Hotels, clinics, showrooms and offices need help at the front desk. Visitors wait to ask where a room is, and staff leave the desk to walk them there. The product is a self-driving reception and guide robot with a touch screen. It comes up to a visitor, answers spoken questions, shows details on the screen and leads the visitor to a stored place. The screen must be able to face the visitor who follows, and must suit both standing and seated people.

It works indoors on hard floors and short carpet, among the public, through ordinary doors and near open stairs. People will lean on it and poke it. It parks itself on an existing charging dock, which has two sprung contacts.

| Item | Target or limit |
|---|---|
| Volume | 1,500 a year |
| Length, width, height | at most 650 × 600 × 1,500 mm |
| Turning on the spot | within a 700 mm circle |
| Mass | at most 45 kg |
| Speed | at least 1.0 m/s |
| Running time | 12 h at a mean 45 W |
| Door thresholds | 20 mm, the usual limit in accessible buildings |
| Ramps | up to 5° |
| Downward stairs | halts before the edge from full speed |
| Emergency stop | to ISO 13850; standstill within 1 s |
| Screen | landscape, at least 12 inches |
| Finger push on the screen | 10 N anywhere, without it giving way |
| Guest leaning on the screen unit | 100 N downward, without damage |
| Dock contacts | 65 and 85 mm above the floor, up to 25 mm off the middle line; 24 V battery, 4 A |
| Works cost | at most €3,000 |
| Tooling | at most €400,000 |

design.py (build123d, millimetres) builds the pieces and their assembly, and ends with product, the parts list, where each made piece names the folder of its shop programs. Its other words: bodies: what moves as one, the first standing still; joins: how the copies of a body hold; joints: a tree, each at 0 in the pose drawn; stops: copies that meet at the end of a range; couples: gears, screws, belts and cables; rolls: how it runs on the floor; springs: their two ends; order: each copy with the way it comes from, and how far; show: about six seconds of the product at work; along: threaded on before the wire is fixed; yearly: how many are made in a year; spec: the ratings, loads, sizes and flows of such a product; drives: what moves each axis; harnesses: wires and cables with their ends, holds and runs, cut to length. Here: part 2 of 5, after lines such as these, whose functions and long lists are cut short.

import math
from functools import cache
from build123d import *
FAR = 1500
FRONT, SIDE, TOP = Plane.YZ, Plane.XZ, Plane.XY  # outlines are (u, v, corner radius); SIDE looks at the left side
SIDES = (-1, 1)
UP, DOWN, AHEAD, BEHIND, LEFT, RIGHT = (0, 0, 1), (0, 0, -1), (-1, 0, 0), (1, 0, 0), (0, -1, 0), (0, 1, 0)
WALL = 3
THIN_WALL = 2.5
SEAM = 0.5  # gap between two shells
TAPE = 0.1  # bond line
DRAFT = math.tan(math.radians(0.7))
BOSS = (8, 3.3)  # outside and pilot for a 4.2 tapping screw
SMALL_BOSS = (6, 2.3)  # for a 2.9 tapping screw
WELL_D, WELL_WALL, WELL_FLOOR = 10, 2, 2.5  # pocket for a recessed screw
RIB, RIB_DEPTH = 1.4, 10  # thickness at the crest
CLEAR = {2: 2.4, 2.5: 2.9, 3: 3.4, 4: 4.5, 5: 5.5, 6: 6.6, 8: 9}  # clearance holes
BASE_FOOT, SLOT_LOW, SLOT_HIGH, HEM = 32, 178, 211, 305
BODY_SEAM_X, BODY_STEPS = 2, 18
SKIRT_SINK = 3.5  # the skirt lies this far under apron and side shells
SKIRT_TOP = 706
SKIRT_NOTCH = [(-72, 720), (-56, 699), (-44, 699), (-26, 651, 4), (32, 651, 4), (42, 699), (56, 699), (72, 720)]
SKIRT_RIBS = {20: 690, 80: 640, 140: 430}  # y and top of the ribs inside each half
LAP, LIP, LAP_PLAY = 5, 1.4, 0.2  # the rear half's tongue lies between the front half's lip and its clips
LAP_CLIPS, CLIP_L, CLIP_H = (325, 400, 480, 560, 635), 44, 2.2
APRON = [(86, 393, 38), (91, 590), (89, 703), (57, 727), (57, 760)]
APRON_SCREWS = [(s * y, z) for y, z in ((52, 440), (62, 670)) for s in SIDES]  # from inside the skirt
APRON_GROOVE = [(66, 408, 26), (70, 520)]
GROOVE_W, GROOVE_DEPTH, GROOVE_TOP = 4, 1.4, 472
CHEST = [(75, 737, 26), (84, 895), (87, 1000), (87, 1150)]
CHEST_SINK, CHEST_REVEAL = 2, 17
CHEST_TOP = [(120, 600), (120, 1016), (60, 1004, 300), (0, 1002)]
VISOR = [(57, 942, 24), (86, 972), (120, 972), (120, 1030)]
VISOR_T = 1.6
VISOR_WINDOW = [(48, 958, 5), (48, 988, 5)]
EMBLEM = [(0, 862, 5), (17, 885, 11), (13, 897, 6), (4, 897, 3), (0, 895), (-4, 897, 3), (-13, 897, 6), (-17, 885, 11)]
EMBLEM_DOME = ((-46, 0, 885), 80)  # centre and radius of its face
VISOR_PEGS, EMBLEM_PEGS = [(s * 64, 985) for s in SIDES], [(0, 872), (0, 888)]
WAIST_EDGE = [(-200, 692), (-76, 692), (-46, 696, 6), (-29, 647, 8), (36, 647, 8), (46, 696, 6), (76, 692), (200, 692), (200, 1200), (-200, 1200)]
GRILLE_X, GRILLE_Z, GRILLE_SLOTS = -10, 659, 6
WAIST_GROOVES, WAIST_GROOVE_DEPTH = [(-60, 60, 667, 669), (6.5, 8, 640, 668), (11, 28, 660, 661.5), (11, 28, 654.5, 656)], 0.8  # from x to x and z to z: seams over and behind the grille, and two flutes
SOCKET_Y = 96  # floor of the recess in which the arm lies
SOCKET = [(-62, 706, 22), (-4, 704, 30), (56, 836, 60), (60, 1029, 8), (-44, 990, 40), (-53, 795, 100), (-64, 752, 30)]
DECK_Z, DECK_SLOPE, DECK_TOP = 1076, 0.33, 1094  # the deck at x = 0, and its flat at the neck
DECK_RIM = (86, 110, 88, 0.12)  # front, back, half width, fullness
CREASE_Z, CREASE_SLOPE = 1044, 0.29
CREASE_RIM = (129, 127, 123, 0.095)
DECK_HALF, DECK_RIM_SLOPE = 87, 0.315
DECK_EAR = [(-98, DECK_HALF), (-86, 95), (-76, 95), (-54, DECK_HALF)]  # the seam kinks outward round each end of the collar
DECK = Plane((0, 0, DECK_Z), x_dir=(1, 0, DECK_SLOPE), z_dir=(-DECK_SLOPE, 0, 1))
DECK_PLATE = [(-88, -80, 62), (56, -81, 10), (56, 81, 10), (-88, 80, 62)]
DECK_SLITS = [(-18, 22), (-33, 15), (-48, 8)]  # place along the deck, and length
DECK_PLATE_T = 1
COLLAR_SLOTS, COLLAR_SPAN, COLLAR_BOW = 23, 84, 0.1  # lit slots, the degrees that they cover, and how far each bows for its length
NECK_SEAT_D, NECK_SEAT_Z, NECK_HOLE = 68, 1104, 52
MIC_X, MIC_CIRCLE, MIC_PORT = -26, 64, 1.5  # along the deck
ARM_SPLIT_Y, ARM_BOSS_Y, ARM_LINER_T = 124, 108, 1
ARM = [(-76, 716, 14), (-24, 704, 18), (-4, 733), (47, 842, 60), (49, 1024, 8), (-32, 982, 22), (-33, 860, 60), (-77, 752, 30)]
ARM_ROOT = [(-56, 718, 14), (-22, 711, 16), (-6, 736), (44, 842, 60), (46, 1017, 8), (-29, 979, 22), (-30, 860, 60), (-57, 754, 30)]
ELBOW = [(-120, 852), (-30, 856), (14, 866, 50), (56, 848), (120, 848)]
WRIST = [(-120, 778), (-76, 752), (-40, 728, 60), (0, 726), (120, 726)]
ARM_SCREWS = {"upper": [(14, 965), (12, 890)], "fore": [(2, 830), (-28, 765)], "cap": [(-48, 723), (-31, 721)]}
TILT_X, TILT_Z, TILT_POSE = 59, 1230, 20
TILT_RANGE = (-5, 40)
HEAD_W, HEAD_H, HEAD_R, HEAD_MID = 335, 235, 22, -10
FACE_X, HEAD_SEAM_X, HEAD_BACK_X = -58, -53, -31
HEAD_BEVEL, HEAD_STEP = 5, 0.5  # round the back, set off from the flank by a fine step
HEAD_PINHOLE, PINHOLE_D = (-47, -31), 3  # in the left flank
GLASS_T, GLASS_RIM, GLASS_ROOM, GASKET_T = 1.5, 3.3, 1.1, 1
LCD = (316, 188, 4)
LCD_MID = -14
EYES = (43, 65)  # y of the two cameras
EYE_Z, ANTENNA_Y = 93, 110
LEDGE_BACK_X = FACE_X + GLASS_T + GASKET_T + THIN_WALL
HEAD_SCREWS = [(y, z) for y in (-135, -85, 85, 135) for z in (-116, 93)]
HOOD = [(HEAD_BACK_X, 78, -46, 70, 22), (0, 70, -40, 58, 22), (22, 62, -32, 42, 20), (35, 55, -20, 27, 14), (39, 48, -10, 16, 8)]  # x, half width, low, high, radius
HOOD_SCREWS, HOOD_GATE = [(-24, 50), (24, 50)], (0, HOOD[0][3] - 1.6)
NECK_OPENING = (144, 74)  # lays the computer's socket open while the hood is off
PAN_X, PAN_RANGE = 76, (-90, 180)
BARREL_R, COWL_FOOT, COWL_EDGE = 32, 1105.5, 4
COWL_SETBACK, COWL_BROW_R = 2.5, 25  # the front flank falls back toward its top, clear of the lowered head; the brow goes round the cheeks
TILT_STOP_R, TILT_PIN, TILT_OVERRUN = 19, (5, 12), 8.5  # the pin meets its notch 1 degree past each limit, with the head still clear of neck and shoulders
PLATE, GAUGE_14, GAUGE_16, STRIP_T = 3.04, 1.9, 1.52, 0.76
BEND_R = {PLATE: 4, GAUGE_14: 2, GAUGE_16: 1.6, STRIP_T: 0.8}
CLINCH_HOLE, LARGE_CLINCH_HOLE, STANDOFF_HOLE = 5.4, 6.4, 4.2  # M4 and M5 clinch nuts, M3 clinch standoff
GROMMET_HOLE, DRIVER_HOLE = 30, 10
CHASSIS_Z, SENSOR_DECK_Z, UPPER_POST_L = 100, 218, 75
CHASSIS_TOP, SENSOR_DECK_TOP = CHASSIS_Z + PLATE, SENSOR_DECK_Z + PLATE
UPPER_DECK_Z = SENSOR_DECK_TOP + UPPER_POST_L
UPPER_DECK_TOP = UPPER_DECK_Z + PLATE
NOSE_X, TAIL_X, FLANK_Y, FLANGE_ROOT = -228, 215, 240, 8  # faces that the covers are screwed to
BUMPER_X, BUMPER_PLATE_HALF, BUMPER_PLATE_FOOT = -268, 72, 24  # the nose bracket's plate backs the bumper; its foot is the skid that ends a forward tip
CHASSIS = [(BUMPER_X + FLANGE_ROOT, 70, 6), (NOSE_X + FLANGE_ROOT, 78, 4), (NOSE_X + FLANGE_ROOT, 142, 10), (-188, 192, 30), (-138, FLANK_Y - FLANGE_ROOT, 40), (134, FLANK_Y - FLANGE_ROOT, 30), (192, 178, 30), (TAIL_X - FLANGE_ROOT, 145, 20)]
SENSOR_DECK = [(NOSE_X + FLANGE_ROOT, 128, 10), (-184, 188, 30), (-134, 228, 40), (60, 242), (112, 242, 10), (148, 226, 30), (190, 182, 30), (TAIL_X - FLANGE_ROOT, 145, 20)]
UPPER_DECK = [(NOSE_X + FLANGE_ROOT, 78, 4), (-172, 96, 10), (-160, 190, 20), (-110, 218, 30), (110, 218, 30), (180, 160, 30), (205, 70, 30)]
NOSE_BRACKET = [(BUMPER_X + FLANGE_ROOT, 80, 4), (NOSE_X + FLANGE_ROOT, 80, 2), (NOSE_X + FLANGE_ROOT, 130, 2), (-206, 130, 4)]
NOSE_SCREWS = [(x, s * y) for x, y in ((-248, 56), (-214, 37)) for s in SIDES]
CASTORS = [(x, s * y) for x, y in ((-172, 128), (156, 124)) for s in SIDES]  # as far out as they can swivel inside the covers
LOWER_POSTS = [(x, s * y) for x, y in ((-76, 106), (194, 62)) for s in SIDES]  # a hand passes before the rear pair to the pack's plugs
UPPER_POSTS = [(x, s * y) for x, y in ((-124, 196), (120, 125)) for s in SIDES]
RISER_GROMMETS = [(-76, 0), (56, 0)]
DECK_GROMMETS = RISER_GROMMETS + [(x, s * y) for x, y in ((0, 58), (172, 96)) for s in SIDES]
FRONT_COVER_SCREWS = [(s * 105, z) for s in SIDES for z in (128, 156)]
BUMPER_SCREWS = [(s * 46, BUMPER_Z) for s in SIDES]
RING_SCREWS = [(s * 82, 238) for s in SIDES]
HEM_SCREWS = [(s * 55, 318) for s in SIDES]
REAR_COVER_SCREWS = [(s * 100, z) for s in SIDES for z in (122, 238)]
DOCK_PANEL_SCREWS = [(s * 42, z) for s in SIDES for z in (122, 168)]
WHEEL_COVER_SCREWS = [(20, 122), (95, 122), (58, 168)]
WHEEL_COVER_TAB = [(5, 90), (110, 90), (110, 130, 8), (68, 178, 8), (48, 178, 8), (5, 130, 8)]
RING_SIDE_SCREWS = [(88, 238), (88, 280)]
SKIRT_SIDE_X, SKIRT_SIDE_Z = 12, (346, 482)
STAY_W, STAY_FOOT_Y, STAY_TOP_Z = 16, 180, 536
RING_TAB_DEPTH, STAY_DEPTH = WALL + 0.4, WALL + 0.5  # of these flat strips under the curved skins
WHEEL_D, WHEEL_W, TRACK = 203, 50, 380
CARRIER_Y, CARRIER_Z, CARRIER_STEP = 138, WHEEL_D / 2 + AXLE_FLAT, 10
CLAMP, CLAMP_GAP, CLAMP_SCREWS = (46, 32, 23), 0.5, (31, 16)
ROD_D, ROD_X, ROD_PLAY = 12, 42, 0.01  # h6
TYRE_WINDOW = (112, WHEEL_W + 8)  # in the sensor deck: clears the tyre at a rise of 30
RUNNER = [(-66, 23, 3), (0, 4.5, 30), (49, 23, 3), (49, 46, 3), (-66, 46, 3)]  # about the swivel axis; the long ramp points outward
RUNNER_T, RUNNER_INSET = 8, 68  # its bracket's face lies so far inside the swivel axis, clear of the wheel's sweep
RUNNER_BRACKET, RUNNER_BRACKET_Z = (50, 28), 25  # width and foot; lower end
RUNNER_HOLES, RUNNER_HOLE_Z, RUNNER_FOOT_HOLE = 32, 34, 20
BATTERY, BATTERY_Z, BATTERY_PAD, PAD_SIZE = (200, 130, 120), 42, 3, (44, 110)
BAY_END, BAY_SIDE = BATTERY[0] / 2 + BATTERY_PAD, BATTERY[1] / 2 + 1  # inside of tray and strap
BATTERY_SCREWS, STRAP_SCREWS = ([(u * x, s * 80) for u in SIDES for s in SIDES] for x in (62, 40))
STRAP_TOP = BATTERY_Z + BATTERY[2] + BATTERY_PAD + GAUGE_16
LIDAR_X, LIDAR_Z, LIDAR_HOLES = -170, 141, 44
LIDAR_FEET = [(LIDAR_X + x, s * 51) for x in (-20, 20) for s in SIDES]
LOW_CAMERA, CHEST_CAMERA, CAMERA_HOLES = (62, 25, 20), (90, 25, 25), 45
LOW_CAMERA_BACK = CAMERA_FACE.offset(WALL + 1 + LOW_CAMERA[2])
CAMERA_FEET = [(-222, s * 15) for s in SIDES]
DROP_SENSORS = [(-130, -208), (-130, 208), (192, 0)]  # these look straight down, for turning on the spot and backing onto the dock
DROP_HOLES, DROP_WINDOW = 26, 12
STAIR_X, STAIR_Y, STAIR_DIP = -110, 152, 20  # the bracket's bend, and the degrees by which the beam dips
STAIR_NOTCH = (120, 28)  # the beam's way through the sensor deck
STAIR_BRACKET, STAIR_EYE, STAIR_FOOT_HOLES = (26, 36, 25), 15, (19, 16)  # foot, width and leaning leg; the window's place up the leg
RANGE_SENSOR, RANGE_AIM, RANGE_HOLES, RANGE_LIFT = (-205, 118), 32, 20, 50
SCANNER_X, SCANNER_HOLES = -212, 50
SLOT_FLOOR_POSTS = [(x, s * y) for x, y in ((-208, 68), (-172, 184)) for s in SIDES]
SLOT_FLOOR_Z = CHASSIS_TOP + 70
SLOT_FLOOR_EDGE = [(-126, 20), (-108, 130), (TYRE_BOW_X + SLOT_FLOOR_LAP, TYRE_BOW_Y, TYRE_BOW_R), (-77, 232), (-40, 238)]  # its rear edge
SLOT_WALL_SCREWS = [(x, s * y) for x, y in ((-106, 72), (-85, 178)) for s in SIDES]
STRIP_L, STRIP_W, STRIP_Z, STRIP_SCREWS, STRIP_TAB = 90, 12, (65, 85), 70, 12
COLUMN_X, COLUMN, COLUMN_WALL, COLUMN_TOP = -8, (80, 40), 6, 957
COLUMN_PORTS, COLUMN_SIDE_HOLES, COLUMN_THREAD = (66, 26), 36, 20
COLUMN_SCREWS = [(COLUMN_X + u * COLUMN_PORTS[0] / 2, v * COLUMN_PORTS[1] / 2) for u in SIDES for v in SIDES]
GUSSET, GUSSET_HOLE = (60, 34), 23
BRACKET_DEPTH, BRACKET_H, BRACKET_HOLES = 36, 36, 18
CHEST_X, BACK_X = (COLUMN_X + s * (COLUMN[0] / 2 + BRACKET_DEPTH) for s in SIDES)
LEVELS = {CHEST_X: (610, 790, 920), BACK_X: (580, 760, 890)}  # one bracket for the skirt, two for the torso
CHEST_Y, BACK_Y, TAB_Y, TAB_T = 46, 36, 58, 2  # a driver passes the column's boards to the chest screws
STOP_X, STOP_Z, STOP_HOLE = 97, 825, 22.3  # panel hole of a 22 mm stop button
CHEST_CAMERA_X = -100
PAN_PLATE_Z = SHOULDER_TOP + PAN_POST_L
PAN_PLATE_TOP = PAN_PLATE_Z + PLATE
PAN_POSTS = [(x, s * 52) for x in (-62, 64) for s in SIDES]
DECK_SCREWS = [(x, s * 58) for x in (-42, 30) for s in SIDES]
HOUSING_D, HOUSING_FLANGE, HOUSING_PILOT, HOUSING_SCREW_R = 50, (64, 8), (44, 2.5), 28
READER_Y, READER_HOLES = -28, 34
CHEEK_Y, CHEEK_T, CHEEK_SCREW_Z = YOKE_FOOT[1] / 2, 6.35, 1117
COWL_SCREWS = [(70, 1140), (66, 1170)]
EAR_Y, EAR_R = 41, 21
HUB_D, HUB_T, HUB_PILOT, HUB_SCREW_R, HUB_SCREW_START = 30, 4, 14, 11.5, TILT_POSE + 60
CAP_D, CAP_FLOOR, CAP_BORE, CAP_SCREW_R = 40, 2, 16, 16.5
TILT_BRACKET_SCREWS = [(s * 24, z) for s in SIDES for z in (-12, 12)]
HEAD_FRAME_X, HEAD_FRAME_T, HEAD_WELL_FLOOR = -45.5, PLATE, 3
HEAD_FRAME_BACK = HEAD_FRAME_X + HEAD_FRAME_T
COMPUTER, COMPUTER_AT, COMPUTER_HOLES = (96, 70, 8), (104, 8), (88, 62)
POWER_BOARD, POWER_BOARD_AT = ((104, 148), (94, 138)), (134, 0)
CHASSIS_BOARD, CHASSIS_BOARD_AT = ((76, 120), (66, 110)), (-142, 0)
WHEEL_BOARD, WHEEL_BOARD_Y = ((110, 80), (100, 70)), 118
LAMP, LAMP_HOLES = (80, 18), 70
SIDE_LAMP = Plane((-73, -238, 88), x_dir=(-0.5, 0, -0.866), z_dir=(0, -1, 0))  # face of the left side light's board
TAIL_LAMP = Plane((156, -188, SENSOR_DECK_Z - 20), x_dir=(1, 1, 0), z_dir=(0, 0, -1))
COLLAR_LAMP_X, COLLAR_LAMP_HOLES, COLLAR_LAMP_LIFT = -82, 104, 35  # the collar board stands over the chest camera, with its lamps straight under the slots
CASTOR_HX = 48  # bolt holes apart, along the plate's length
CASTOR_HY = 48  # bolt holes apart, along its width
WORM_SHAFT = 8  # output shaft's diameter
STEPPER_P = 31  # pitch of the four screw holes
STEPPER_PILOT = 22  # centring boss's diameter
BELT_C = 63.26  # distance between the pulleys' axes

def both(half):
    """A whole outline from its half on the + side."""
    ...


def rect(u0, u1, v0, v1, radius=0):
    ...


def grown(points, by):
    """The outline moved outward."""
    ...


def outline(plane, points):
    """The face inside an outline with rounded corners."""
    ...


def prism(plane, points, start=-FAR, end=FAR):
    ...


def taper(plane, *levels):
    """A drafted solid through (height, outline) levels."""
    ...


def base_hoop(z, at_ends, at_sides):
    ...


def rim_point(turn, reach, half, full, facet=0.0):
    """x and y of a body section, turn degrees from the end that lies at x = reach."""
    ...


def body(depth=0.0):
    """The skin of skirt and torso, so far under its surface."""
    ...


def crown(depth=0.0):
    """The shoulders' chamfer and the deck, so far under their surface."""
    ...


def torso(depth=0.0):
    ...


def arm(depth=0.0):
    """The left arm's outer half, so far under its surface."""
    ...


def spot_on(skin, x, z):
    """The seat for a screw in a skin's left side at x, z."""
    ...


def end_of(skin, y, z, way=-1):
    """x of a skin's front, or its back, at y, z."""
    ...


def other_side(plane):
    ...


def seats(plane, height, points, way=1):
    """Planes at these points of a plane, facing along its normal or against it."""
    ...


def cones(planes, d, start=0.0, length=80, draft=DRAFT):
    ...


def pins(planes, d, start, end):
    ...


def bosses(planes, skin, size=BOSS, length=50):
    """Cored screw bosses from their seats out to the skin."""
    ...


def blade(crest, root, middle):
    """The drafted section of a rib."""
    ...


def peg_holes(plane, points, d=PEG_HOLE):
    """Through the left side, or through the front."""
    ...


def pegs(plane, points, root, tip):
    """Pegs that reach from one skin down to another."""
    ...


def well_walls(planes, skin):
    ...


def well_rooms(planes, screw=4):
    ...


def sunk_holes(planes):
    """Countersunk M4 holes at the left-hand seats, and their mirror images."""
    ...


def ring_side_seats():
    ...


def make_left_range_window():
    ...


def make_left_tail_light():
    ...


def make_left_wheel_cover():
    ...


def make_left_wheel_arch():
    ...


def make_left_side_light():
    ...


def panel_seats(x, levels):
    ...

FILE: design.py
def beyond_skirt(way):
    """What a skirt half leaves to the other one; way is -1 for the front half."""
    return prism(SIDE, rect(BODY_SEAM_X + way * SEAM / 2, -way * 400, 200, 800)) + prism(SIDE, SKIRT_NOTCH)


def skirt_ribs(way):
    ribs = []
    for y, top in SKIRT_RIBS.items():
        heights = [HEM + 12 + (top - HEM - 12) * (k / 6) ** 1.4 for k in range(7)]
        roots = [end_of(body(SKIRT_SINK + WALL), y, z, way) for z in heights]
        rib = taper(TOP, *[(z, blade(x - way * RIB_DEPTH, x + way * 6, y)) for z, x in zip(heights, roots)]) & body(SKIRT_SINK + WALL / 2)
        ribs += [rib, rib.mirror(SIDE)]
    return ribs


def lap_clips():
    tip, root, clips = BODY_SEAM_X - SEAM / 2, BODY_SEAM_X - LAP - 0.3, []
    hook = [(tip, -CLIP_H), (tip, -0.7), (tip - 1.5, 0), (root, 0.1), (root, 1), (-CLIP_L, 1), (-CLIP_L, -CLIP_H - 0.6)]
    for z in LAP_CLIPS:
        seat = spot_on(body(SKIRT_SINK + WALL), 0, z)
        on_wall, across = (Plane(seat.origin, x_dir=BEHIND, z_dir=way) for way in (seat.z_dir, Vector(BEHIND).cross(seat.z_dir)))
        clip = prism(on_wall, blade(tip + 1, -CLIP_L - 1, 0), -5, 5) & prism(across, hook, -5, 5) & body(SKIRT_SINK + WALL / 2)
        clips += [clip, clip.mirror(SIDE)]
    return clips


def lap_tongue():
    """Its inner face opens toward the front, so that the core draws."""
    band = prism(SIDE, rect(BODY_SEAM_X - LAP + SEAM, BODY_SEAM_X + 1, HEM + 2, SKIRT_NOTCH[3][1] - 2))
    return (band & body(SKIRT_SINK + LIP + LAP_PLAY)) - body(SKIRT_SINK + WALL - 0.3).moved(Pos(X=-LAP))


@cache
def apron_seats():
    return [Plane((round(end_of(body(SKIRT_SINK), abs(y), z)) + 9, y, z), z_dir=AHEAD) for y, z in APRON_SCREWS]


def apron_wells():
    return [seat.offset(-WELL_FLOOR) for seat in apron_seats()]


def skirt_half(way):
    with BuildPart() as half:
        add(body(SKIRT_SINK))
        extrude(outline(FRONT, rect(-300, 300, HEM, SKIRT_TOP)), FAR, both=True, mode=Mode.INTERSECT)
        add([beyond_skirt(way), body(SKIRT_SINK + WALL)], mode=Mode.SUBTRACT)
        add(skirt_ribs(way))
    return half.part


def make_front_skirt():
    with BuildPart() as skirt:
        add(skirt_half(-1))
        add(prism(SIDE, rect(BODY_SEAM_X - LAP, BODY_SEAM_X + 1, HEM - 5, SKIRT_TOP)) & body(SKIRT_SINK + LIP), mode=Mode.SUBTRACT)
        add(lap_clips())
        add(well_walls(apron_wells(), body(SKIRT_SINK + WALL / 2)))
        add(well_rooms(apron_wells()), mode=Mode.SUBTRACT)
        add(bosses([*seats(FRONT, NOSE_X, HEM_SCREWS, -1), *panel_seats(CHEST_X, LEVELS[CHEST_X][:1])], body(SKIRT_SINK + WALL / 2)))
    return skirt.part


@cache
def skirt_side_seats():
    left = [spot_on(body(SKIRT_SINK), SKIRT_SIDE_X, z) for z in SKIRT_SIDE_Z]
    return [*left, *map(other_side, left)]


def make_rear_skirt(drilled=True):
    wells = panel_seats(BACK_X, LEVELS[BACK_X][:1])
    with BuildPart() as skirt:
        add(skirt_half(1))
        add(lap_tongue())
        add(well_walls(wells, body(SKIRT_SINK + WALL / 2)))
        add(well_rooms(wells), mode=Mode.SUBTRACT)
        if drilled:
            add(sunk_holes(skirt_side_seats()), mode=Mode.SUBTRACT)
    return skirt.part


def make_apron():
    groove = outline(FRONT, both(APRON_GROOVE)) - outline(FRONT, grown(both(APRON_GROOVE), -GROOVE_W)) - outline(FRONT, rect(-99, 99, GROOVE_TOP, 600))
    reveal = outline(FRONT, grown(both(CHEST), CHEST_REVEAL))
    with BuildPart() as apron:
        add(body())
        extrude(outline(FRONT, both(APRON)) - outline(FRONT, both(CHEST)), -FAR, mode=Mode.INTERSECT)
        add(body(SKIRT_SINK - TAPE), mode=Mode.SUBTRACT)
        add([Solid.extrude(face, (-FAR, 0, 0)) - body(GROOVE_DEPTH) for face in (groove.face(), reveal)], mode=Mode.SUBTRACT)
        add(bosses(apron_seats(), body(CHEST_SINK)))
    return apron.part


# ---------------------------------------------------------------- torso

def between_side_shells():
    """The room of chest, apron, back panel and shoulder deck."""
    return prism(FRONT, both(CHEST)) + prism(FRONT, grown(both(APRON), SEAM)) + prism(TOP, whole(DECK_EAR), CHEST_TOP[1][1] - WALL)


def arm_socket(wall=0.0):
    return taper(SIDE, (SOCKET_Y - wall, grown(SOCKET, wall * 0.9)), (SOCKET_Y + 32, grown(SOCKET, wall + 3)))


def shell_tabs():
    """Slotted ribs by which the left side shell is screwed to the brackets."""
    tabs = []
    for x, way in ((CHEST_X, -1), (BACK_X, 1)):
        for z in LEVELS[x][1:]:
            tip = rect(x + way * 0.11, x + way * (TAB_T - 0.08), z - 11, z + 11)
            slot = [(-TAB_Y - 3, z - 2.3, 2), (0, z - 3.3), (0, z + 3.3), (-TAB_Y - 3, z + 2.3, 2)]
            tabs.append((taper(SIDE, (TAB_Y - 7, tip), (TAB_Y + 53, grown(tip, 0.55))) - prism(FRONT, slot)) & body(WALL / 2))
    return tabs


@cache
def make_left_side_shell():
    with BuildPart() as shell:
        add(torso())
        extrude(outline(SIDE, WAIST_EDGE), FAR, mode=Mode.INTERSECT)
        add([between_side_shells(), arm_socket()], mode=Mode.SUBTRACT)
        add(torso(WALL) - arm_socket(WALL), mode=Mode.SUBTRACT)
        for groove in WAIST_GROOVES:
            add(prism(SIDE, rect(*groove), 0) - body(WAIST_GROOVE_DEPTH), mode=Mode.SUBTRACT)
        add(shell_tabs())
        with BuildSketch(SIDE):
            with Locations((GRILLE_X, GRILLE_Z)), GridLocations(5, 0, GRILLE_SLOTS, 1):
                SlotOverall(11, 2.6, rotation=90)
            with Locations(*[spot for spots in ARM_SCREWS.values() for spot in spots]):
                Circle(CLEAR[4] / 2)
        extrude(amount=FAR, mode=Mode.SUBTRACT)
    return shell.part


def chest_face():
    return (outline(FRONT, grown(both(CHEST), -SEAM)) & outline(FRONT, both(CHEST_TOP))).face()


def make_chest_panel():
    with BuildPart() as panel:
        add(body(CHEST_SINK))
        extrude(chest_face() - outline(FRONT, both(VISOR_WINDOW)), -FAR, mode=Mode.INTERSECT)
        add(body(CHEST_SINK + WALL), mode=Mode.SUBTRACT)
        add(bosses(panel_seats(CHEST_X, LEVELS[CHEST_X][1:]), body(CHEST_SINK + WALL / 2)))
        add(peg_holes(FRONT, VISOR_PEGS + EMBLEM_PEGS), mode=Mode.SUBTRACT)
    return panel.part


def make_visor():
    with BuildPart() as visor:
        add(body(CHEST_SINK - TAPE - VISOR_T))
        extrude(chest_face() & outline(FRONT, both(VISOR)), -FAR, mode=Mode.INTERSECT)
        add(body(CHEST_SINK - TAPE), mode=Mode.SUBTRACT)
        add(pegs(FRONT, VISOR_PEGS, body(CHEST_SINK - SEAM), body(CHEST_SINK + 2)))
    return visor.part


def make_emblem():
    with BuildPart() as emblem:
        extrude(outline(FRONT, EMBLEM), -200)
        with Locations(EMBLEM_DOME[0]):
            Sphere(EMBLEM_DOME[1], mode=Mode.INTERSECT)
        add(body(CHEST_SINK - TAPE), mode=Mode.SUBTRACT)
        add(pegs(FRONT, EMBLEM_PEGS, body(CHEST_SINK - SEAM), body(CHEST_SINK + 2)))
    return emblem.part


def under_deck(drop=0.0):
    """What lies under the shoulder deck's rim."""
    return prism(SIDE, [(-250, 400), (250, 400), *[(x, CREASE_Z + 0.7 - drop + DECK_RIM_SLOPE * x) for x in (250, -250)]])


def stop_seat(wall=0.0):
    return Solid.make_cone(24 + wall * 0.5, 38 + wall * 1.5, 14 + wall, Plane((STOP_X - wall, 0, STOP_Z), z_dir=(1, 0, 0)))


def make_back_panel():
    wells = panel_seats(BACK_X, LEVELS[BACK_X][1:])
    with BuildPart() as panel:
        add(torso())
        extrude(outline(FRONT, grown(both(CHEST), -SEAM)) + outline(FRONT, both(APRON)), FAR, mode=Mode.INTERSECT)
        add(under_deck(SEAM), mode=Mode.INTERSECT)
        split(bisect_by=TOP.offset(WAIST_EDGE[0][1]))
        add(stop_seat(), mode=Mode.SUBTRACT)
        add(torso(WALL) - stop_seat(WALL), mode=Mode.SUBTRACT)
        add(well_walls(wells, body(WALL / 2)))
        add([*well_rooms(wells), *pins(seats(FRONT, STOP_X, [(0, STOP_Z)]), STOP_HOLE, -10, 10)], mode=Mode.SUBTRACT)
    return panel.part


def collar_point(turn, share):
    """A point of the front chamfer in plan: share is 0 at the deck and 1 at the crease."""
    top, low = (Vector(*rim_point(turn, -front, half, full)) for front, _, half, full in (DECK_RIM, CREASE_RIM))
    return top + (low - top) * share


def neck_seat(wall=0.0):
    return Solid.make_cone(NECK_SEAT_D / 2 + 1 - wall, NECK_SEAT_D / 2 - wall, 24, Plane((PAN_X, 0, NECK_SEAT_Z - 24 - wall)))


def mic_spots():
    return [(MIC_X + place.position.X, place.position.Y) for place in PolarLocations(MIC_CIRCLE / 2, 6, 30).local_locations]


def make_shoulder_deck():
    wells = seats(TOP, PAN_PLATE_TOP, DECK_SCREWS)
    ports = [DECK.from_local_coords((u, v, -WALL / 2)) for u, v in mic_spots()]
    with BuildPart() as deck:
        add([torso(), neck_seat()])
        add(under_deck(), mode=Mode.SUBTRACT)
        extrude(outline(TOP, grown(whole([(-200, DECK_HALF), *DECK_EAR, (200, DECK_HALF)]), -SEAM)), FAR, mode=Mode.INTERSECT)
        add([torso(WALL), neck_seat(WALL)], mode=Mode.SUBTRACT)
        add(well_walls(wells, crown(WALL / 2)))
        add(well_rooms(wells), mode=Mode.SUBTRACT)
        with BuildSketch(TOP):
            with Locations((PAN_X, 0)):
                Circle(NECK_HOLE / 2)
            with Locations(*[(port.X, port.Y) for port in ports]):
                Circle(MIC_PORT)
            for k in range(COLLAR_SLOTS):
                place = k / (COLLAR_SLOTS - 1) - 0.5
                ends = collar_point(place * COLLAR_SPAN - 2, 0.3), collar_point(place * COLLAR_SPAN * 0.9 + 1, 0.8 - place ** 2)
                bow = (ends[1] - ends[0]).cross(Vector(UP)) * COLLAR_BOW
                SlotArc(Edge.make_three_point_arc(ends[0], (ends[0] + ends[1]) / 2 + bow, ends[1]), 3)
        extrude(amount=FAR, mode=Mode.SUBTRACT)
    return deck.part


def make_collar_lens():
    turns = [(k / 6 - 0.5) * (COLLAR_SPAN + 12) for k in range(7)]
    rim = [*[collar_point(turn * 0.85, 0.84) for turn in turns], *[collar_point(turn, 0.16) for turn in reversed(turns)]]
    with BuildPart() as lens:
        add(crown(WALL + TAPE))
        extrude(outline(TOP, [(p.X, p.Y) for p in rim]), FAR, mode=Mode.INTERSECT)
        extrude(outline(TOP, rect(-200, 0, 8 - DECK_HALF, DECK_HALF - 8)), FAR, mode=Mode.INTERSECT)
        add(crown(WALL + 2), mode=Mode.SUBTRACT)
    return lens.part


def make_deck_plate():
    with BuildPart() as plate:
        extrude(outline(TOP, DECK_PLATE), DECK_PLATE_T)
        with Locations((PAN_X * math.hypot(1, DECK_SLOPE), 0)):
            Hole(NECK_SEAT_D / 2 + 4)
        with Locations(*mic_spots()):
            Hole(MIC_PORT)
        with BuildSketch():
            for u, length in DECK_SLITS:
                with Locations((u, 0)):
                    SlotOverall(length, 2, rotation=90)
        extrude(amount=DECK_PLATE_T, mode=Mode.SUBTRACT)
    return plate.part


# ---------------------------------------------------------------- arms

def inner_arm(depth=0.0, top=ARM_SPLIT_Y):
    return taper(SIDE, (SOCKET_Y + ARM_LINER_T + depth, grown(ARM_ROOT, -depth * 0.8)), (ARM_SPLIT_Y - 2, grown(ARM, -0.1 - depth * 1.1)), (top, grown(ARM, -depth * 1.1)))


def arm_seats(y, which=tuple(ARM_SCREWS), way=1):
    return seats(SIDE, y, [spot for name in which for spot in ARM_SCREWS[name]], way)


def make_arm_liner():
    with BuildPart() as liner:
        extrude(outline(TOP, grown(SOCKET, -0.6)), ARM_LINER_T)
        with Locations(*[spot for spots in ARM_SCREWS.values() for spot in spots]):
            Hole(CLEAR[4] / 2)
    return liner.part


@cache
def make_left_inner_arm():
    with BuildPart() as half:
        add(inner_arm())
        add(inner_arm(THIN_WALL, ARM_SPLIT_Y + 1), mode=Mode.SUBTRACT)
        add(cones(arm_seats(ARM_BOSS_Y, way=-1), BOSS[0], length=10))
        add(cones(arm_seats(SOCKET_Y), CLEAR[4], length=20), mode=Mode.SUBTRACT)
    return half.part


def arm_cover(name, region):
    with BuildPart() as cover:
        add(arm())
        extrude(outline(SIDE.offset(ARM_SPLIT_Y), grown(region, -SEAM)), 40, mode=Mode.INTERSECT)
        add(arm(THIN_WALL), mode=Mode.SUBTRACT)
        add(bosses(arm_seats(ARM_BOSS_Y, [name]), arm(THIN_WALL / 2) + prism(SIDE, grown(ARM, -4), 0, ARM_SPLIT_Y)))
    return cover.part


@cache
def make_left_upper_arm():
    return arm_cover("upper", [*ELBOW, (120, 1100), (-120, 1100)])


@cache
def make_left_forearm():
    return arm_cover("fore", [*WRIST, *ELBOW[::-1]])


@cache
def make_left_arm_cap():
    return arm_cover("cap", [*WRIST, (120, 650), (-120, 650)])


# ---------------------------------------------------------------- neck and head shells

def cowl(depth=0.0, start=0.0):
    """The left half of the neck, so far under its surface, about the tilt axis."""
    foot, y = COWL_FOOT - TILT_Z, CHEEK_Y + CHEEK_T + THIN_WALL - depth
    lean = (PAN_X - TILT_X) / foot
    back, front = (lean * BARREL_R + s * (BARREL_R + 0.5) for s in (1, -1))
    shape = grown([(lean * foot + 1 + s * (BARREL_R - 1), foot, 7) for s in SIDES] + [(back, BARREL_R, BARREL_R - 0.5), (front + COWL_SETBACK, BARREL_R, COWL_BROW_R)], -depth)
    edge = COWL_EDGE - depth * 0.6
    return taper(SIDE, (start, grown(shape, (y - start) * 2 * DRAFT)), (y - edge, shape), (y, grown(shape, -edge)))


@cache
def make_left_neck_cowl():
    with BuildPart() as half:
        add(cowl(start=TAPE))
        add(cowl(THIN_WALL, -1), mode=Mode.SUBTRACT)
        add(cowl_openings(), mode=Mode.SUBTRACT)
        with BuildSketch(SIDE):
            Circle(9)
            with Locations((TILT_STOP_R, 0)):
                Circle(TILT_PIN[0] / 2 + 0.4)
            with Locations(*[(x - TILT_X, z - TILT_Z) for x, z in COWL_SCREWS]):
                Circle(CLEAR[3] / 2)
        extrude(amount=FAR, mode=Mode.SUBTRACT)
    return half.part


def cowl_openings():
    """For the spindle's flange below, and for the loom in front."""
    return [Solid.make_cylinder(NECK_HOLE / 2, 12, Plane((PAN_X - TILT_X, 0.5, COWL_FOOT - TILT_Z - 6))), taper(SIDE, (-1, rect(-45, -1, 6, 45)), (22, rect(-45, -2, 7, 45)))]


def head_outline(inset=0.0):
    return grown(rect(-HEAD_W / 2, HEAD_W / 2, HEAD_MID - HEAD_H / 2, HEAD_MID + HEAD_H / 2, HEAD_R), -inset)


def face_openings():
    with BuildSketch() as openings:
        with Locations((0, LCD_MID)):
            RectangleRounded(LCD[0] + 1, LCD[1] + 1, 1)
        with Locations(*[(y, EYE_Z) for y in EYES]):
            Circle(6)
    return openings.sketch

def make_glass_gasket():  # double-sided foam tape: it bonds the glass and isn't squeezed
    with BuildPart() as gasket:
        extrude(outline(TOP, head_outline(GLASS_RIM)), GASKET_T)
        extrude(face_openings(), GASKET_T, mode=Mode.SUBTRACT)
    return gasket.part


def make_head_bezel():
    ledge = LEDGE_BACK_X - THIN_WALL
    with BuildPart() as bezel:
        add(taper(FRONT, (FACE_X, head_outline(1)), (FACE_X + 1, head_outline(0.1)), (HEAD_SEAM_X, head_outline())))
        extrude(outline(FRONT.offset(ledge), head_outline(GLASS_RIM - GLASS_ROOM)), -5, mode=Mode.SUBTRACT)
        extrude(FRONT * face_openings(), -FAR, mode=Mode.SUBTRACT)
        add(bosses(seats(FRONT, HEAD_FRAME_X, HEAD_SCREWS, -1), prism(FRONT, head_outline(), ledge + 1, 0), SMALL_BOSS))
    return bezel.part


def head_slab(depth=0.0, start=HEAD_SEAM_X):
    knee = HEAD_BACK_X - HEAD_BEVEL - depth * 0.4
    step = [] if depth else [(knee + 0.1, head_outline(0.6 + HEAD_STEP))]
    return taper(FRONT, (start, head_outline(depth)), (knee, head_outline(0.6 + depth)), *step, (HEAD_BACK_X - depth, head_outline(0.6 + HEAD_BEVEL + depth * 0.4)))


def head_wells():
    return seats(FRONT, HEAD_FRAME_BACK, HEAD_SCREWS)


def pinhole_seat():
    return seats(SIDE, HEAD_W / 2, [HEAD_PINHOLE])


def make_head_housing(drilled=True):
    with BuildPart() as housing:
        add(head_slab())
        add(head_slab(THIN_WALL, HEAD_SEAM_X - 1), mode=Mode.SUBTRACT)
        add([cone & head_slab(1) for cone in cones(head_wells(), 10)])
        add([*cones(head_wells(), 6.5, HEAD_WELL_FLOOR), *pins(head_wells(), CLEAR[3], -1, HEAD_WELL_FLOOR + 1)], mode=Mode.SUBTRACT)
        with BuildSketch(FRONT.offset(HEAD_BACK_X)):  # neck opening and vents
            with Locations((0, 5)):
                RectangleRounded(*NECK_OPENING, 6)
            with Locations(*HOOD_SCREWS):
                Circle(CLEAR[3] / 2)
            with GridLocations(220, 0, 2, 1), GridLocations(7, 60, 9, 2):
                SlotOverall(30, 2.5, rotation=90)
        extrude(amount=-4, mode=Mode.SUBTRACT)
        add(bores(FRONT, [HOOD_GATE], 2.8, HEAD_BACK_X - 0.3), mode=Mode.SUBTRACT)  # clears the hood's gate mark
        if drilled:
            add(pins(pinhole_seat(), PINHOLE_D, -THIN_WALL - 1, 1), mode=Mode.SUBTRACT)
    return housing.part


def hood(depth=0.0):
    last = len(HOOD) - 1
    levels = [(x - depth * (1 if k in (0, last) else k / last * 0.8), rect(-half, half, low, high, r), depth * (1 - (k / last) ** 3 * 0.7)) for k, (x, half, low, high, r) in enumerate(HOOD)]
    return taper(FRONT, *[(x, grown(shape, -inset)) for x, shape, inset in levels])


def make_hinge_hood():
    wells = seats(FRONT, HEAD_BACK_X, HOOD_SCREWS)
    gap = CHEEK_Y + CHEEK_T + THIN_WALL + 1.2
    neck_way = [(-gap - 1, -80), (gap + 1, -80), (gap, 22, 3), (-gap, 22, 3)]
    with BuildPart() as cover:
        add(hood())
        add(hood(THIN_WALL), mode=Mode.SUBTRACT)
        add(taper(FRONT, (HEAD_BACK_X - 1, grown(neck_way, 1.2)), (HOOD[-1][0] + 1, neck_way)), mode=Mode.SUBTRACT)
        add(well_walls(wells, hood(THIN_WALL / 2)))
        add(well_rooms(wells, 3), mode=Mode.SUBTRACT)
    return cover.part


# ---------------------------------------------------------------- the right side's own pieces

def make_right_range_window():
    return mirror(make_left_range_window(), SIDE)


def make_right_tail_light():
    return mirror(make_left_tail_light(), SIDE)


def make_right_wheel_cover():
    return mirror(make_left_wheel_cover(), SIDE)


def make_right_wheel_arch():
    return mirror(make_left_wheel_arch(), SIDE)


def make_right_side_light():
    return mirror(make_left_side_light(), SIDE)


def make_right_side_shell():
    return mirror(make_left_side_shell(), SIDE)


def make_right_inner_arm():
    return mirror(make_left_inner_arm(), SIDE)


def make_right_upper_arm():
    return mirror(make_left_upper_arm(), SIDE)


def make_right_forearm():
    return mirror(make_left_forearm(), SIDE)


def make_right_arm_cap():
    return mirror(make_left_arm_cap(), SIDE)


def make_right_neck_cowl():
    return mirror(make_left_neck_cowl(), SIDE)


# ---------------------------------------------------------------- sheet metal

def whole(half):
    """A plan from its half on the +y side."""
    return [*half, *[(p[0], -p[1], *p[2:]) for p in reversed(half)]]


def bent(plane, path, thickness, start, end):
    """A strip folded along a path, with its thickness on the path's left."""
    spots = [Vector(p) for p in path]
    ways = [(b - a).normalized() for a, b in zip(spots, spots[1:])]
    near, far = [], []
    for spot, before, after in zip(spots, [ways[0], *ways], [*ways, ways[-1]]):
        across = spot + Vector(0, 0, 1).cross(before + after) * thickness / (1 + before.dot(after))
        turn = before.cross(after).Z
        radii = (0, 0) if abs(turn) < 1e-6 else (BEND_R[thickness] + thickness, BEND_R[thickness])[::1 if turn > 0 else -1]
        near.append((spot.X, spot.Y, radii[0]))
        far.append((across.X, across.Y, radii[1]))
    return prism(plane, near + far[::-1], start, end)


def upstand(plane, face, z, top, start, end, lean=0.0):
    """A tab bent up from the edge of a deck, with its outside at face."""
    way = math.copysign(1, face)
    return bent(plane, [(face - way * (FLANGE_ROOT + 2), z), (face, z), (face - way * lean, top)][::int(way)], PLATE, start, end)


def bores(plane, points, d, start=-FAR, end=FAR):
    return pins(seats(plane, 0, points), d, start, end)


def grid(centre, pitch):
    return [(centre[0] + u * pitch[0] / 2, centre[1] + v * pitch[1] / 2) for u in SIDES[not pitch[0]:] for v in SIDES[not pitch[1]:]]


def ring_of(radius, count, start=0.0, centre=(0, 0)):
    return [(centre[0] + radius * math.cos(t), centre[1] + radius * math.sin(t)) for t in (math.radians(start + 360 * k / count) for k in range(count))]


def plan_of(planes, points):
    """Where these points of each plane lie in plan."""
    return [tuple(plane.from_local_coords(point))[:2] for plane in planes for point in points]


RODS = grid((0, 0), (2 * ROD_X, 2 * CARRIER_Y))
DAMPERS = grid((0, 0), (0, 2 * CARRIER_Y))
RUNNER_BRACKETS = [Plane((x, y - math.copysign(RUNNER_INSET, y), 0), x_dir=(y, 0, 0), z_dir=UP) for x, y in CASTORS]
RUNNER_FEET, RUNNER_SCREWS = (grid((0, v), (RUNNER_HOLES, 0)) for v in (RUNNER_FOOT_HOLE, RUNNER_HOLE_Z))
CHASSIS_NUTS = BATTERY_SCREWS + NOSE_SCREWS + plan_of(RUNNER_BRACKETS, RUNNER_FEET)
CASTOR_BOLTS = [hole for castor in CASTORS for hole in grid(castor, (CASTOR_HX, CASTOR_HY))]
DROP_SCREWS = [hole for sensor in DROP_SENSORS for hole in grid(sensor, (0, DROP_HOLES))]
LAMP_SCREWS = grid((0, 0), (LAMP_HOLES, 0))
COLLAR_LAMP_POSTS = grid((COLLAR_LAMP_X, 0), (0, COLLAR_LAMP_HOLES))
SIDE_LAMPS, TAIL_LAMPS = [SIDE_LAMP, other_side(SIDE_LAMP)], [TAIL_LAMP, other_side(TAIL_LAMP)]
RANGE_SENSORS = [Plane(Location((RANGE_SENSOR[0], s * RANGE_SENSOR[1], SENSOR_DECK_TOP + RANGE_LIFT), (0, 0, -s * RANGE_AIM))) for s in SIDES]
RANGE_POSTS = plan_of(RANGE_SENSORS, grid((0, 0), (0, RANGE_HOLES)))
STAIR_SEATS = seats(TOP, SENSOR_DECK_TOP, grid((STAIR_X, 0), (0, 2 * STAIR_Y)))
STAIR_LEG = Plane(Rot(Y=90 - STAIR_DIP))  # in the bracket's frame: the leg's outer face, with the beam along -z
STAIR_FEET, STAIR_SCREWS = grid((STAIR_FOOT_HOLES[0], 0), (0, STAIR_FOOT_HOLES[1])), grid((-STAIR_EYE, 0), (0, DROP_HOLES))
BOARD_POSTS = [*grid(POWER_BOARD_AT, POWER_BOARD[1]), *grid(CHASSIS_BOARD_AT, CHASSIS_BOARD[1]), *[hole for s in SIDES for hole in grid((0, s * WHEEL_BOARD_Y), WHEEL_BOARD[1])]]
GUSSET_FEET = grid((COLUMN_X, 0), (COLUMN_SIDE_HOLES, COLUMN[1] + 2 * GUSSET_HOLE))
STAY_FEET = grid((SKIRT_SIDE_X, 0), (0, 2 * STAY_FOOT_Y))
STEPPER_X = PAN_X - BELT_C


def make_chassis_plate():
    with BuildPart() as plate:
        extrude(outline(TOP.offset(CHASSIS_Z), whole(CHASSIS)), PLATE)
        with BuildSketch(TOP):
            RectangleRounded(2 * BAY_END + 6, 2 * BAY_SIDE + 7, 3)
            with Locations((LIDAR_X + 4, 0)):  # the lidar comes out downward
                RectangleRounded(78, 84, 3)
            for s in SIDES:
                with Locations((0, s * TRACK / 2)):
                    RectangleRounded(WHEEL_D + 11, WHEEL_W + 10, 8)
                with Locations((0, s * 130)):
                    RectangleRounded(CLAMP[0] + 6, 80, 8)
        extrude(amount=FAR, mode=Mode.SUBTRACT)
        for s in SIDES:
            add(upstand(SIDE, TAIL_X, CHASSIS_Z, 134, s * 100 - 18, s * 100 + 18))
            add(upstand(FRONT, s * FLANK_Y, CHASSIS_Z, SENSOR_DECK_Z, 0, 120) & prism(SIDE, WHEEL_COVER_TAB))
        for y, z in DOCK_PANEL_SCREWS[1::2]:
            add(upstand(SIDE, TAIL_X, CHASSIS_Z, z + 10, y - 10, y + 10))
        add([*bores(FRONT, REAR_COVER_SCREWS + DOCK_PANEL_SCREWS, CLINCH_HOLE, 0), *bores(SIDE, WHEEL_COVER_SCREWS, CLINCH_HOLE)], mode=Mode.SUBTRACT)
        for points, d in ((CASTOR_BOLTS + LOWER_POSTS + RODS, CLEAR[6]), (CHASSIS_NUTS, LARGE_CLINCH_HOLE),
                          (STRAP_SCREWS + LIDAR_FEET + CAMERA_FEET + SLOT_FLOOR_POSTS + DROP_SCREWS, 3), (DROP_SENSORS, DROP_WINDOW)):
            add(bores(TOP, points, d), mode=Mode.SUBTRACT)
    return plate.part


def make_nose_bracket():
    """Carries the front cover and backs the bumper. Both come off with it, by four screws from below."""
    under = CHASSIS_Z - PLATE
    with BuildPart() as bracket:
        extrude(outline(TOP.offset(under), whole(NOSE_BRACKET)), PLATE)
        add(bent(SIDE, [(BUMPER_X + FLANGE_ROOT + 2, CHASSIS_Z), (BUMPER_X, CHASSIS_Z), (BUMPER_X, BUMPER_PLATE_FOOT)], PLATE, -BUMPER_PLATE_HALF, BUMPER_PLATE_HALF))
        fillet(bracket.edges().filter_by(Axis.X).group_by(Axis.Z)[0], 8)
        for y, z in FRONT_COVER_SCREWS[1::2]:
            add(upstand(SIDE, NOSE_X, under, z + 10, y - 20, y + 20))
        add(bores(FRONT, FRONT_COVER_SCREWS + BUMPER_SCREWS, CLEAR[4]), mode=Mode.SUBTRACT)
        add(bores(TOP, NOSE_SCREWS, CLEAR[5]), mode=Mode.SUBTRACT)
        with BuildSketch(TOP):  # notches that pass the screw ends under the chassis plate
            with Locations(*[(x + 16, y) for x, y in CAMERA_FEET + SLOT_FLOOR_POSTS[:2]]):
                SlotCenterToCenter(32, 7)
        extrude(amount=FAR, mode=Mode.SUBTRACT)
    return bracket.part


def make_runner_bracket():
    width, foot = RUNNER_BRACKET
    with BuildPart() as bracket:
        add(bent(FRONT, [(foot, CHASSIS_Z), (0, CHASSIS_Z), (0, RUNNER_BRACKET_Z)], PLATE, -width / 2, width / 2))
        fillet(bracket.edges().filter_by(Axis.Y).group_by(Axis.Z)[0], 4)
        add([*bores(TOP, RUNNER_FEET, CLEAR[5]), *bores(SIDE, RUNNER_SCREWS, 4)], mode=Mode.SUBTRACT)
    return bracket.part


def make_sill_runner():
    with BuildPart() as runner:
        extrude(outline(TOP, RUNNER), RUNNER_T / 2, both=True)
        with Locations(*RUNNER_SCREWS):
            Hole(CLEAR[4] / 2)
    return runner.part


def make_sensor_deck():
    low, high = (seat.offset(-RING_TAB_DEPTH) for seat in ring_side_seats()[:2])
    lean = (high.origin.Y - low.origin.Y) / (high.origin.Z - low.origin.Z)
    face, top = lean * (low.origin.Z - SENSOR_DECK_Z) - low.origin.Y, high.origin.Z + 9
    with BuildPart() as deck:
        extrude(outline(TOP.offset(SENSOR_DECK_Z), whole(SENSOR_DECK)), PLATE)
        with BuildSketch(TOP):
            with Locations((STAIR_X - 14, 0)), GridLocations(0, 2 * STAIR_Y, 1, 2):
                RectangleRounded(*STAIR_NOTCH, 4, align=(Align.MAX, Align.CENTER))
            with GridLocations(0, TRACK, 1, 2):
                RectangleRounded(*TYRE_WINDOW, 8)
        extrude(amount=FAR, mode=Mode.SUBTRACT)
        for s in SIDES:
            add(upstand(SIDE, NOSE_X, SENSOR_DECK_Z, 248, s * 82 - 14, s * 82 + 14))
            add(upstand(SIDE, TAIL_X, SENSOR_DECK_Z, 250, s * 100 - 18, s * 100 + 18))
            add(upstand(FRONT, s * face, SENSOR_DECK_Z, top, RING_SIDE_SCREWS[0][0] - 10, RING_SIDE_SCREWS[0][0] + 10, lean * (top - SENSOR_DECK_Z)))
        add([*bores(FRONT, RING_SCREWS, CLEAR[4], end=0), *bores(FRONT, REAR_COVER_SCREWS, CLINCH_HOLE, 0), *pins(ring_side_seats(), CLINCH_HOLE, -10, 0)], mode=Mode.SUBTRACT)
        for points, d in ((LOWER_POSTS + UPPER_POSTS + RODS + COLUMN_SCREWS, CLEAR[6]), (DAMPERS, CLEAR[4]), (DECK_GROMMETS, GROMMET_HOLE), (BOARD_POSTS, STANDOFF_HOLE),
                          (SLOT_WALL_SCREWS + RANGE_POSTS + plan_of(TAIL_LAMPS, LAMP_SCREWS) + plan_of(STAIR_SEATS, STAIR_FEET) + grid((SCANNER_X, 0), (0, SCANNER_HOLES)), 3)):
            add(bores(TOP, points, d), mode=Mode.SUBTRACT)
    return deck.part


def make_upper_deck():
    with BuildPart() as deck:
        extrude(outline(TOP.offset(UPPER_DECK_Z), whole(UPPER_DECK)), PLATE)
        for y, z in HEM_SCREWS:
            add(upstand(SIDE, NOSE_X, UPPER_DECK_Z, z + 9, y - 14, y + 14))
        with BuildSketch(TOP):
            with Locations((COLUMN_X, 0)):
                RectangleRounded(COLUMN[0] + 1, COLUMN[1] + 1, 2)
            for (size, _), at in ((POWER_BOARD, POWER_BOARD_AT), (CHASSIS_BOARD, CHASSIS_BOARD_AT)):  # these boards lift out through the deck
                with Locations(at):
                    RectangleRounded(size[0] + 6, size[1] + 6, 8)
            with GridLocations(110, 280, 2, 2):
                RectangleRounded(56, 90, 20)
            with GridLocations(WHEEL_BOARD[1][0], 2 * WHEEL_BOARD_Y - WHEEL_BOARD[1][1], 2, 2):  # over the wheel boards' inner screws
                Circle(DRIVER_HOLE / 2)
        extrude(amount=FAR, mode=Mode.SUBTRACT)
        add(bores(FRONT, HEM_SCREWS, CLEAR[4]), mode=Mode.SUBTRACT)
        for points, d in ((UPPER_POSTS, CLEAR[6]), (RISER_GROMMETS, GROMMET_HOLE), (GUSSET_FEET + STAY_FEET, LARGE_CLINCH_HOLE)):
            add(bores(TOP, points, d), mode=Mode.SUBTRACT)
    return deck.part


def make_battery_tray():
    """Hangs under the chassis plate and closes round the pack, which comes out downward with it."""
    half, end, foot = BAY_SIDE + GAUGE_16, BAY_END + GAUGE_16, BATTERY_SCREWS[1][1] + 8
    floor, rim = BATTERY_Z - GAUGE_16, CHASSIS_Z - GAUGE_16
    with BuildPart() as tray:
        add(bent(FRONT, [(-foot, rim), (-half, rim), (-half, floor), (half, floor), (half, rim), (foot, rim)], GAUGE_16, 3 - BAY_END, BAY_END - 3))
        add(bent(SIDE, [(-end, rim - 2), (-end, floor), (end, floor), (end, rim - 2)], GAUGE_16, 3 - BAY_SIDE, BAY_SIDE - 3))
        add(bores(TOP, BATTERY_SCREWS + STRAP_SCREWS, CLEAR[5]), mode=Mode.SUBTRACT)
    return tray.part


def hat(half, foot, low, high):
    """The path of a hat section's underside."""
    return [(-foot, low), (-half, low), (-half, high), (half, high), (half, low), (foot, low)]


def make_battery_strap():
    with BuildPart() as strap:
        add(bent(FRONT, hat(BAY_SIDE, STRAP_SCREWS[1][1] + 8, CHASSIS_TOP, STRAP_TOP - GAUGE_16), GAUGE_16, -50, 50))
        add(bores(TOP, STRAP_SCREWS, CLEAR[3]), mode=Mode.SUBTRACT)
    return strap.part


def make_battery_pad():
    with BuildPart() as pad:
        with BuildSketch():
            RectangleRounded(*PAD_SIZE, 5)
        extrude(amount=BATTERY_PAD + 1)  # squeezed by a quarter
    return pad.part


def make_lidar_bracket():
    with BuildPart() as bracket:
        add(bent(FRONT, hat(38, 59, CHASSIS_Z - GAUGE_16, LIDAR_Z - GAUGE_16), GAUGE_16, LIDAR_X - 30, LIDAR_X + 30))
        add([*bores(TOP, LIDAR_FEET, CLEAR[3]), *bores(TOP, grid((LIDAR_X, 0), (LIDAR_HOLES, LIDAR_HOLES)), CLEAR[3])], mode=Mode.SUBTRACT)
    return bracket.part


def make_camera_bracket():
    top = LOW_CAMERA_BACK.from_local_coords((0, 10))
    knee = top + LOW_CAMERA_BACK.y_dir * (CHASSIS_TOP - top.Z) / LOW_CAMERA_BACK.y_dir.Z
    with BuildPart() as bracket:
        add(bent(SIDE, [(top.X, top.Z), (knee.X, CHASSIS_TOP), (CAMERA_FEET[0][0] + 8, CHASSIS_TOP)], GAUGE_16, -29, 29))
        add([*bores(TOP, CAMERA_FEET, CLEAR[3]), *bores(LOW_CAMERA_BACK, grid((0, 0), (CAMERA_HOLES, 0)), CLEAR[3], -5, 5)], mode=Mode.SUBTRACT)
    return bracket.part


def make_stair_sensor_bracket():
    foot, width, leg = STAIR_BRACKET
    tip = STAIR_LEG.from_local_coords((-leg, 0))
    with BuildPart() as bracket:
        add(bent(SIDE, [(tip.X, tip.Z), (0, 0), (foot, 0)], GAUGE_16, -width / 2, width / 2))
        add([*bores(TOP, STAIR_FEET, CLEAR[3]), *bores(STAIR_LEG, STAIR_SCREWS, 3), *bores(STAIR_LEG, [(-STAIR_EYE, 0)], DROP_WINDOW)], mode=Mode.SUBTRACT)
    return bracket.part


def make_slot_floor():
    with BuildPart() as floor:
        extrude(Face(base_hoop(SLOT_FLOOR_Z, 6.6, 5.6)), WALL, dir=(0, 0, 1))
        extrude(outline(TOP, whole([*SLOT_FLOOR_EDGE, (SLOT_FLOOR_EDGE[-1][0], 300), (400, 300)])), FAR, mode=Mode.SUBTRACT)
        extrude(outline(TOP, whole([(-300, 126), (-249, 62, 4)])), FAR, mode=Mode.SUBTRACT)
        add([*bores(TOP, [(LIDAR_X, 0)], 66), *bores(TOP, SLOT_FLOOR_POSTS, CLEAR[3])], mode=Mode.SUBTRACT)
    return floor.part


def make_charging_strip():
    with BuildPart() as strip:
        extrude(outline(TOP, rect(-STRIP_L / 2 + 2, STRIP_L / 2 - 2, -STRIP_W / 2, STRIP_W / 2, 2)), STRIP_T)
        add(bent(SIDE, [(STRIP_L / 2 - 4, 0), (STRIP_L / 2, 0), (STRIP_L / 2, -STRIP_TAB)], STRIP_T, -3.15, 3.15))  # 6.3 spade tab
        add(bores(TOP, grid((0, 0), (STRIP_SCREWS, 0)), CLEAR[3]), mode=Mode.SUBTRACT)
    return strip.part


def make_column_gusset():
    with BuildPart() as gusset:
        add(bent(FRONT, [(0, GUSSET[1]), (0, 0), (GUSSET[1], 0)], PLATE, -GUSSET[0] / 2, GUSSET[0] / 2))
        for plane in (TOP, SIDE):
            add(bores(plane, grid((0, GUSSET_HOLE), (COLUMN_SIDE_HOLES, 0)), CLEAR[5]), mode=Mode.SUBTRACT)
    return gusset.part


@cache
def make_skirt_stay():
    """Braces the column to the upper deck, and takes the rear skirt's side screws."""
    lands = []
    for seat in skirt_side_seats()[:2]:
        middle, along = seat.offset(-STAY_DEPTH).origin, Vector(0, seat.z_dir.Z, -seat.z_dir.Y).normalized()
        lands.append([middle - along * 20, middle + along * 20])
    (a, b), (c, d) = lands
    knee = a + (b - a) * ((c - a).cross(d - c).X / (b - a).cross(d - c).X)
    path = [(-COLUMN[1] / 2 - GAUGE_14, STAY_TOP_Z + 10), (-COLUMN[1] / 2 - GAUGE_14, d.Z), (d.Y, d.Z), (knee.Y, knee.Z), (a.Y, a.Z), (-STAY_FOOT_Y - 18, UPPER_DECK_TOP), (10 - STAY_FOOT_Y, UPPER_DECK_TOP)]
    with BuildPart() as stay:
        add(bent(FRONT, path, GAUGE_14, SKIRT_SIDE_X - STAY_W / 2, SKIRT_SIDE_X + STAY_W / 2))
        add([*pins(skirt_side_seats()[:2], CLINCH_HOLE, -8, 0), *bores(SIDE, [(SKIRT_SIDE_X, STAY_TOP_Z)], CLEAR[5]), *bores(TOP, STAY_FEET, CLEAR[5], 0, UPPER_DECK_TOP + 5)], mode=Mode.SUBTRACT)
    return stay.part


def make_shell_bracket():
    """Its crown lies on the column at z = 0."""
    leg, foot, under = COLUMN[1] / 2 + 7, TAB_Y + 8, BRACKET_DEPTH - GAUGE_14
    with BuildPart() as bracket:
        add(bent(SIDE, hat(leg, foot, under, 0), GAUGE_14, -BRACKET_H / 2, BRACKET_H / 2))
        for pitch, d in (((0, BRACKET_HOLES), CLEAR[5]), ((2 * CHEST_Y, 0), CLEAR[4]), ((2 * BACK_Y, 0), CLINCH_HOLE), ((2 * TAB_Y, 0), CLINCH_HOLE)):
            add(bores(TOP, grid((0, 0), pitch), d), mode=Mode.SUBTRACT)
    return bracket.part


def make_shoulder_plate():
    with BuildPart() as plate:
        extrude(outline(TOP.offset(COLUMN_TOP), whole([(-110, 42, 6), (-76, 64, 10), (74, 64, 8), (100, 34, 10)])), PLATE)
        for points, d in ((COLUMN_SCREWS, CLEAR[6]), (PAN_POSTS, CLINCH_HOLE), ([(PAN_X, 0)], GROMMET_HOLE), (grid((CHEST_CAMERA_X, 0), (0, CAMERA_HOLES)), CLEAR[3]), (grid((PAN_X, READER_Y), (READER_HOLES, 0)) + COLLAR_LAMP_POSTS, 3)):
            add(bores(TOP, points, d), mode=Mode.SUBTRACT)
        with BuildSketch(TOP):  # cable ways
            with Locations((COLUMN_X, 0)), GridLocations(0, 128, 1, 2):
                RectangleRounded(76, 66, 12)
        extrude(amount=FAR, mode=Mode.SUBTRACT)
    return plate.part


def make_pan_plate():
    with BuildPart() as plate:
        extrude(outline(TOP.offset(PAN_PLATE_Z), whole([(-84, 44, 6), (-62, 68, 10), (72, 68, 10), (107, 28, 10)])), PLATE)
        for points, d in ((PAN_POSTS + ring_of(HOUSING_SCREW_R, 4, 45, (PAN_X, 0)), CLEAR[4]), (DECK_SCREWS, CLINCH_HOLE), ([(PAN_X, 0)], HOUSING_PILOT[0] + 0.2)):
            add(bores(TOP, points, d), mode=Mode.SUBTRACT)
        with BuildSketch(TOP):  # NEMA 17 face, slotted to tension the belt
            with Locations((STEPPER_X, 0)):
                SlotCenterToCenter(3, STEPPER_PILOT + 0.4)
                with GridLocations(STEPPER_P, STEPPER_P, 2, 2):
                    SlotCenterToCenter(3, CLEAR[3])
            with Locations((COLUMN_X, 0)), GridLocations(0, 136, 1, 2):  # cable ways
                RectangleRounded(44, 40, 10)
        extrude(amount=FAR, mode=Mode.SUBTRACT)
    return plate.part


def make_tilt_bracket():
    outside = EAR_Y + PLATE
    notch = [(0, 0), *[ring_of(2 * EAR_R, 1, turn)[0] for turn in (TILT_RANGE[0] - TILT_OVERRUN, TILT_RANGE[1] + TILT_OVERRUN)]]
    with BuildPart() as bracket:
        add(bent(TOP, [(EAR_R + 1, outside), (HEAD_FRAME_BACK, outside), (HEAD_FRAME_BACK, -outside), (EAR_R + 1, -outside)], PLATE, -EAR_R, EAR_R))
        with BuildSketch(SIDE):
            Rectangle(60, 2 * EAR_R, align=(Align.MAX, Align.CENTER))
            Circle(EAR_R)
            Polygon(*notch, align=None, mode=Mode.SUBTRACT)  # the stop pin runs here
            Circle(TILT_STOP_R - TILT_PIN[0] / 2 - 0.8)
            Rectangle(EAR_R, WORM_SHAFT + 1, rotation=TILT_POSE, align=(Align.MIN, Align.CENTER), mode=Mode.SUBTRACT)  # slides over the motor's shaft
        extrude(amount=60, both=True, mode=Mode.INTERSECT)
        add([*bores(SIDE, [(0, 0)], HUB_PILOT + 0.2), *bores(FRONT, TILT_BRACKET_SCREWS, CLINCH_HOLE)], mode=Mode.SUBTRACT)
        add([*bores(SIDE, ring_of(HUB_SCREW_R, 3, HUB_SCREW_START), 3, 0), *bores(SIDE, ring_of(CAP_SCREW_R, 3, HUB_SCREW_START), 3, end=0)], mode=Mode.SUBTRACT)
    return bracket.part


def make_head_frame():
    """Carries bezel, housing and computer on the tilt bracket, and spreads the computer's heat."""
    with BuildPart() as frame:
        extrude(outline(FRONT.offset(HEAD_FRAME_X), head_outline(6)), HEAD_FRAME_T)
        for points, d in ((HEAD_SCREWS, CLEAR[3]), (TILT_BRACKET_SCREWS, CLEAR[4]), (HOOD_SCREWS, STANDOFF_HOLE), (grid(COMPUTER_AT, COMPUTER_HOLES), 3)):
            add(bores(FRONT, points, d), mode=Mode.SUBTRACT)
        for window in (rect(40, 128, 52, 84, 5), rect(80, 128, -76, -34, 5), rect(-140, -64, -84, 64, 12), rect(-44, 56, -96, -44, 12)):
            extrude(outline(FRONT, window), -FAR, mode=Mode.SUBTRACT)
    return frame.part


# ---------------------------------------------------------------- column, turned and milled pieces

def column_side(s):
    return Plane((COLUMN_X, s * COLUMN[1] / 2, 0), x_dir=(-s, 0, 0), z_dir=(0, s, 0))


BRACKETS = [Plane((COLUMN_X + s * COLUMN[0] / 2, 0, z), x_dir=(0, s, 0), z_dir=(s, 0, 0)) for s, x in zip(SIDES, LEVELS) for z in LEVELS[x]]
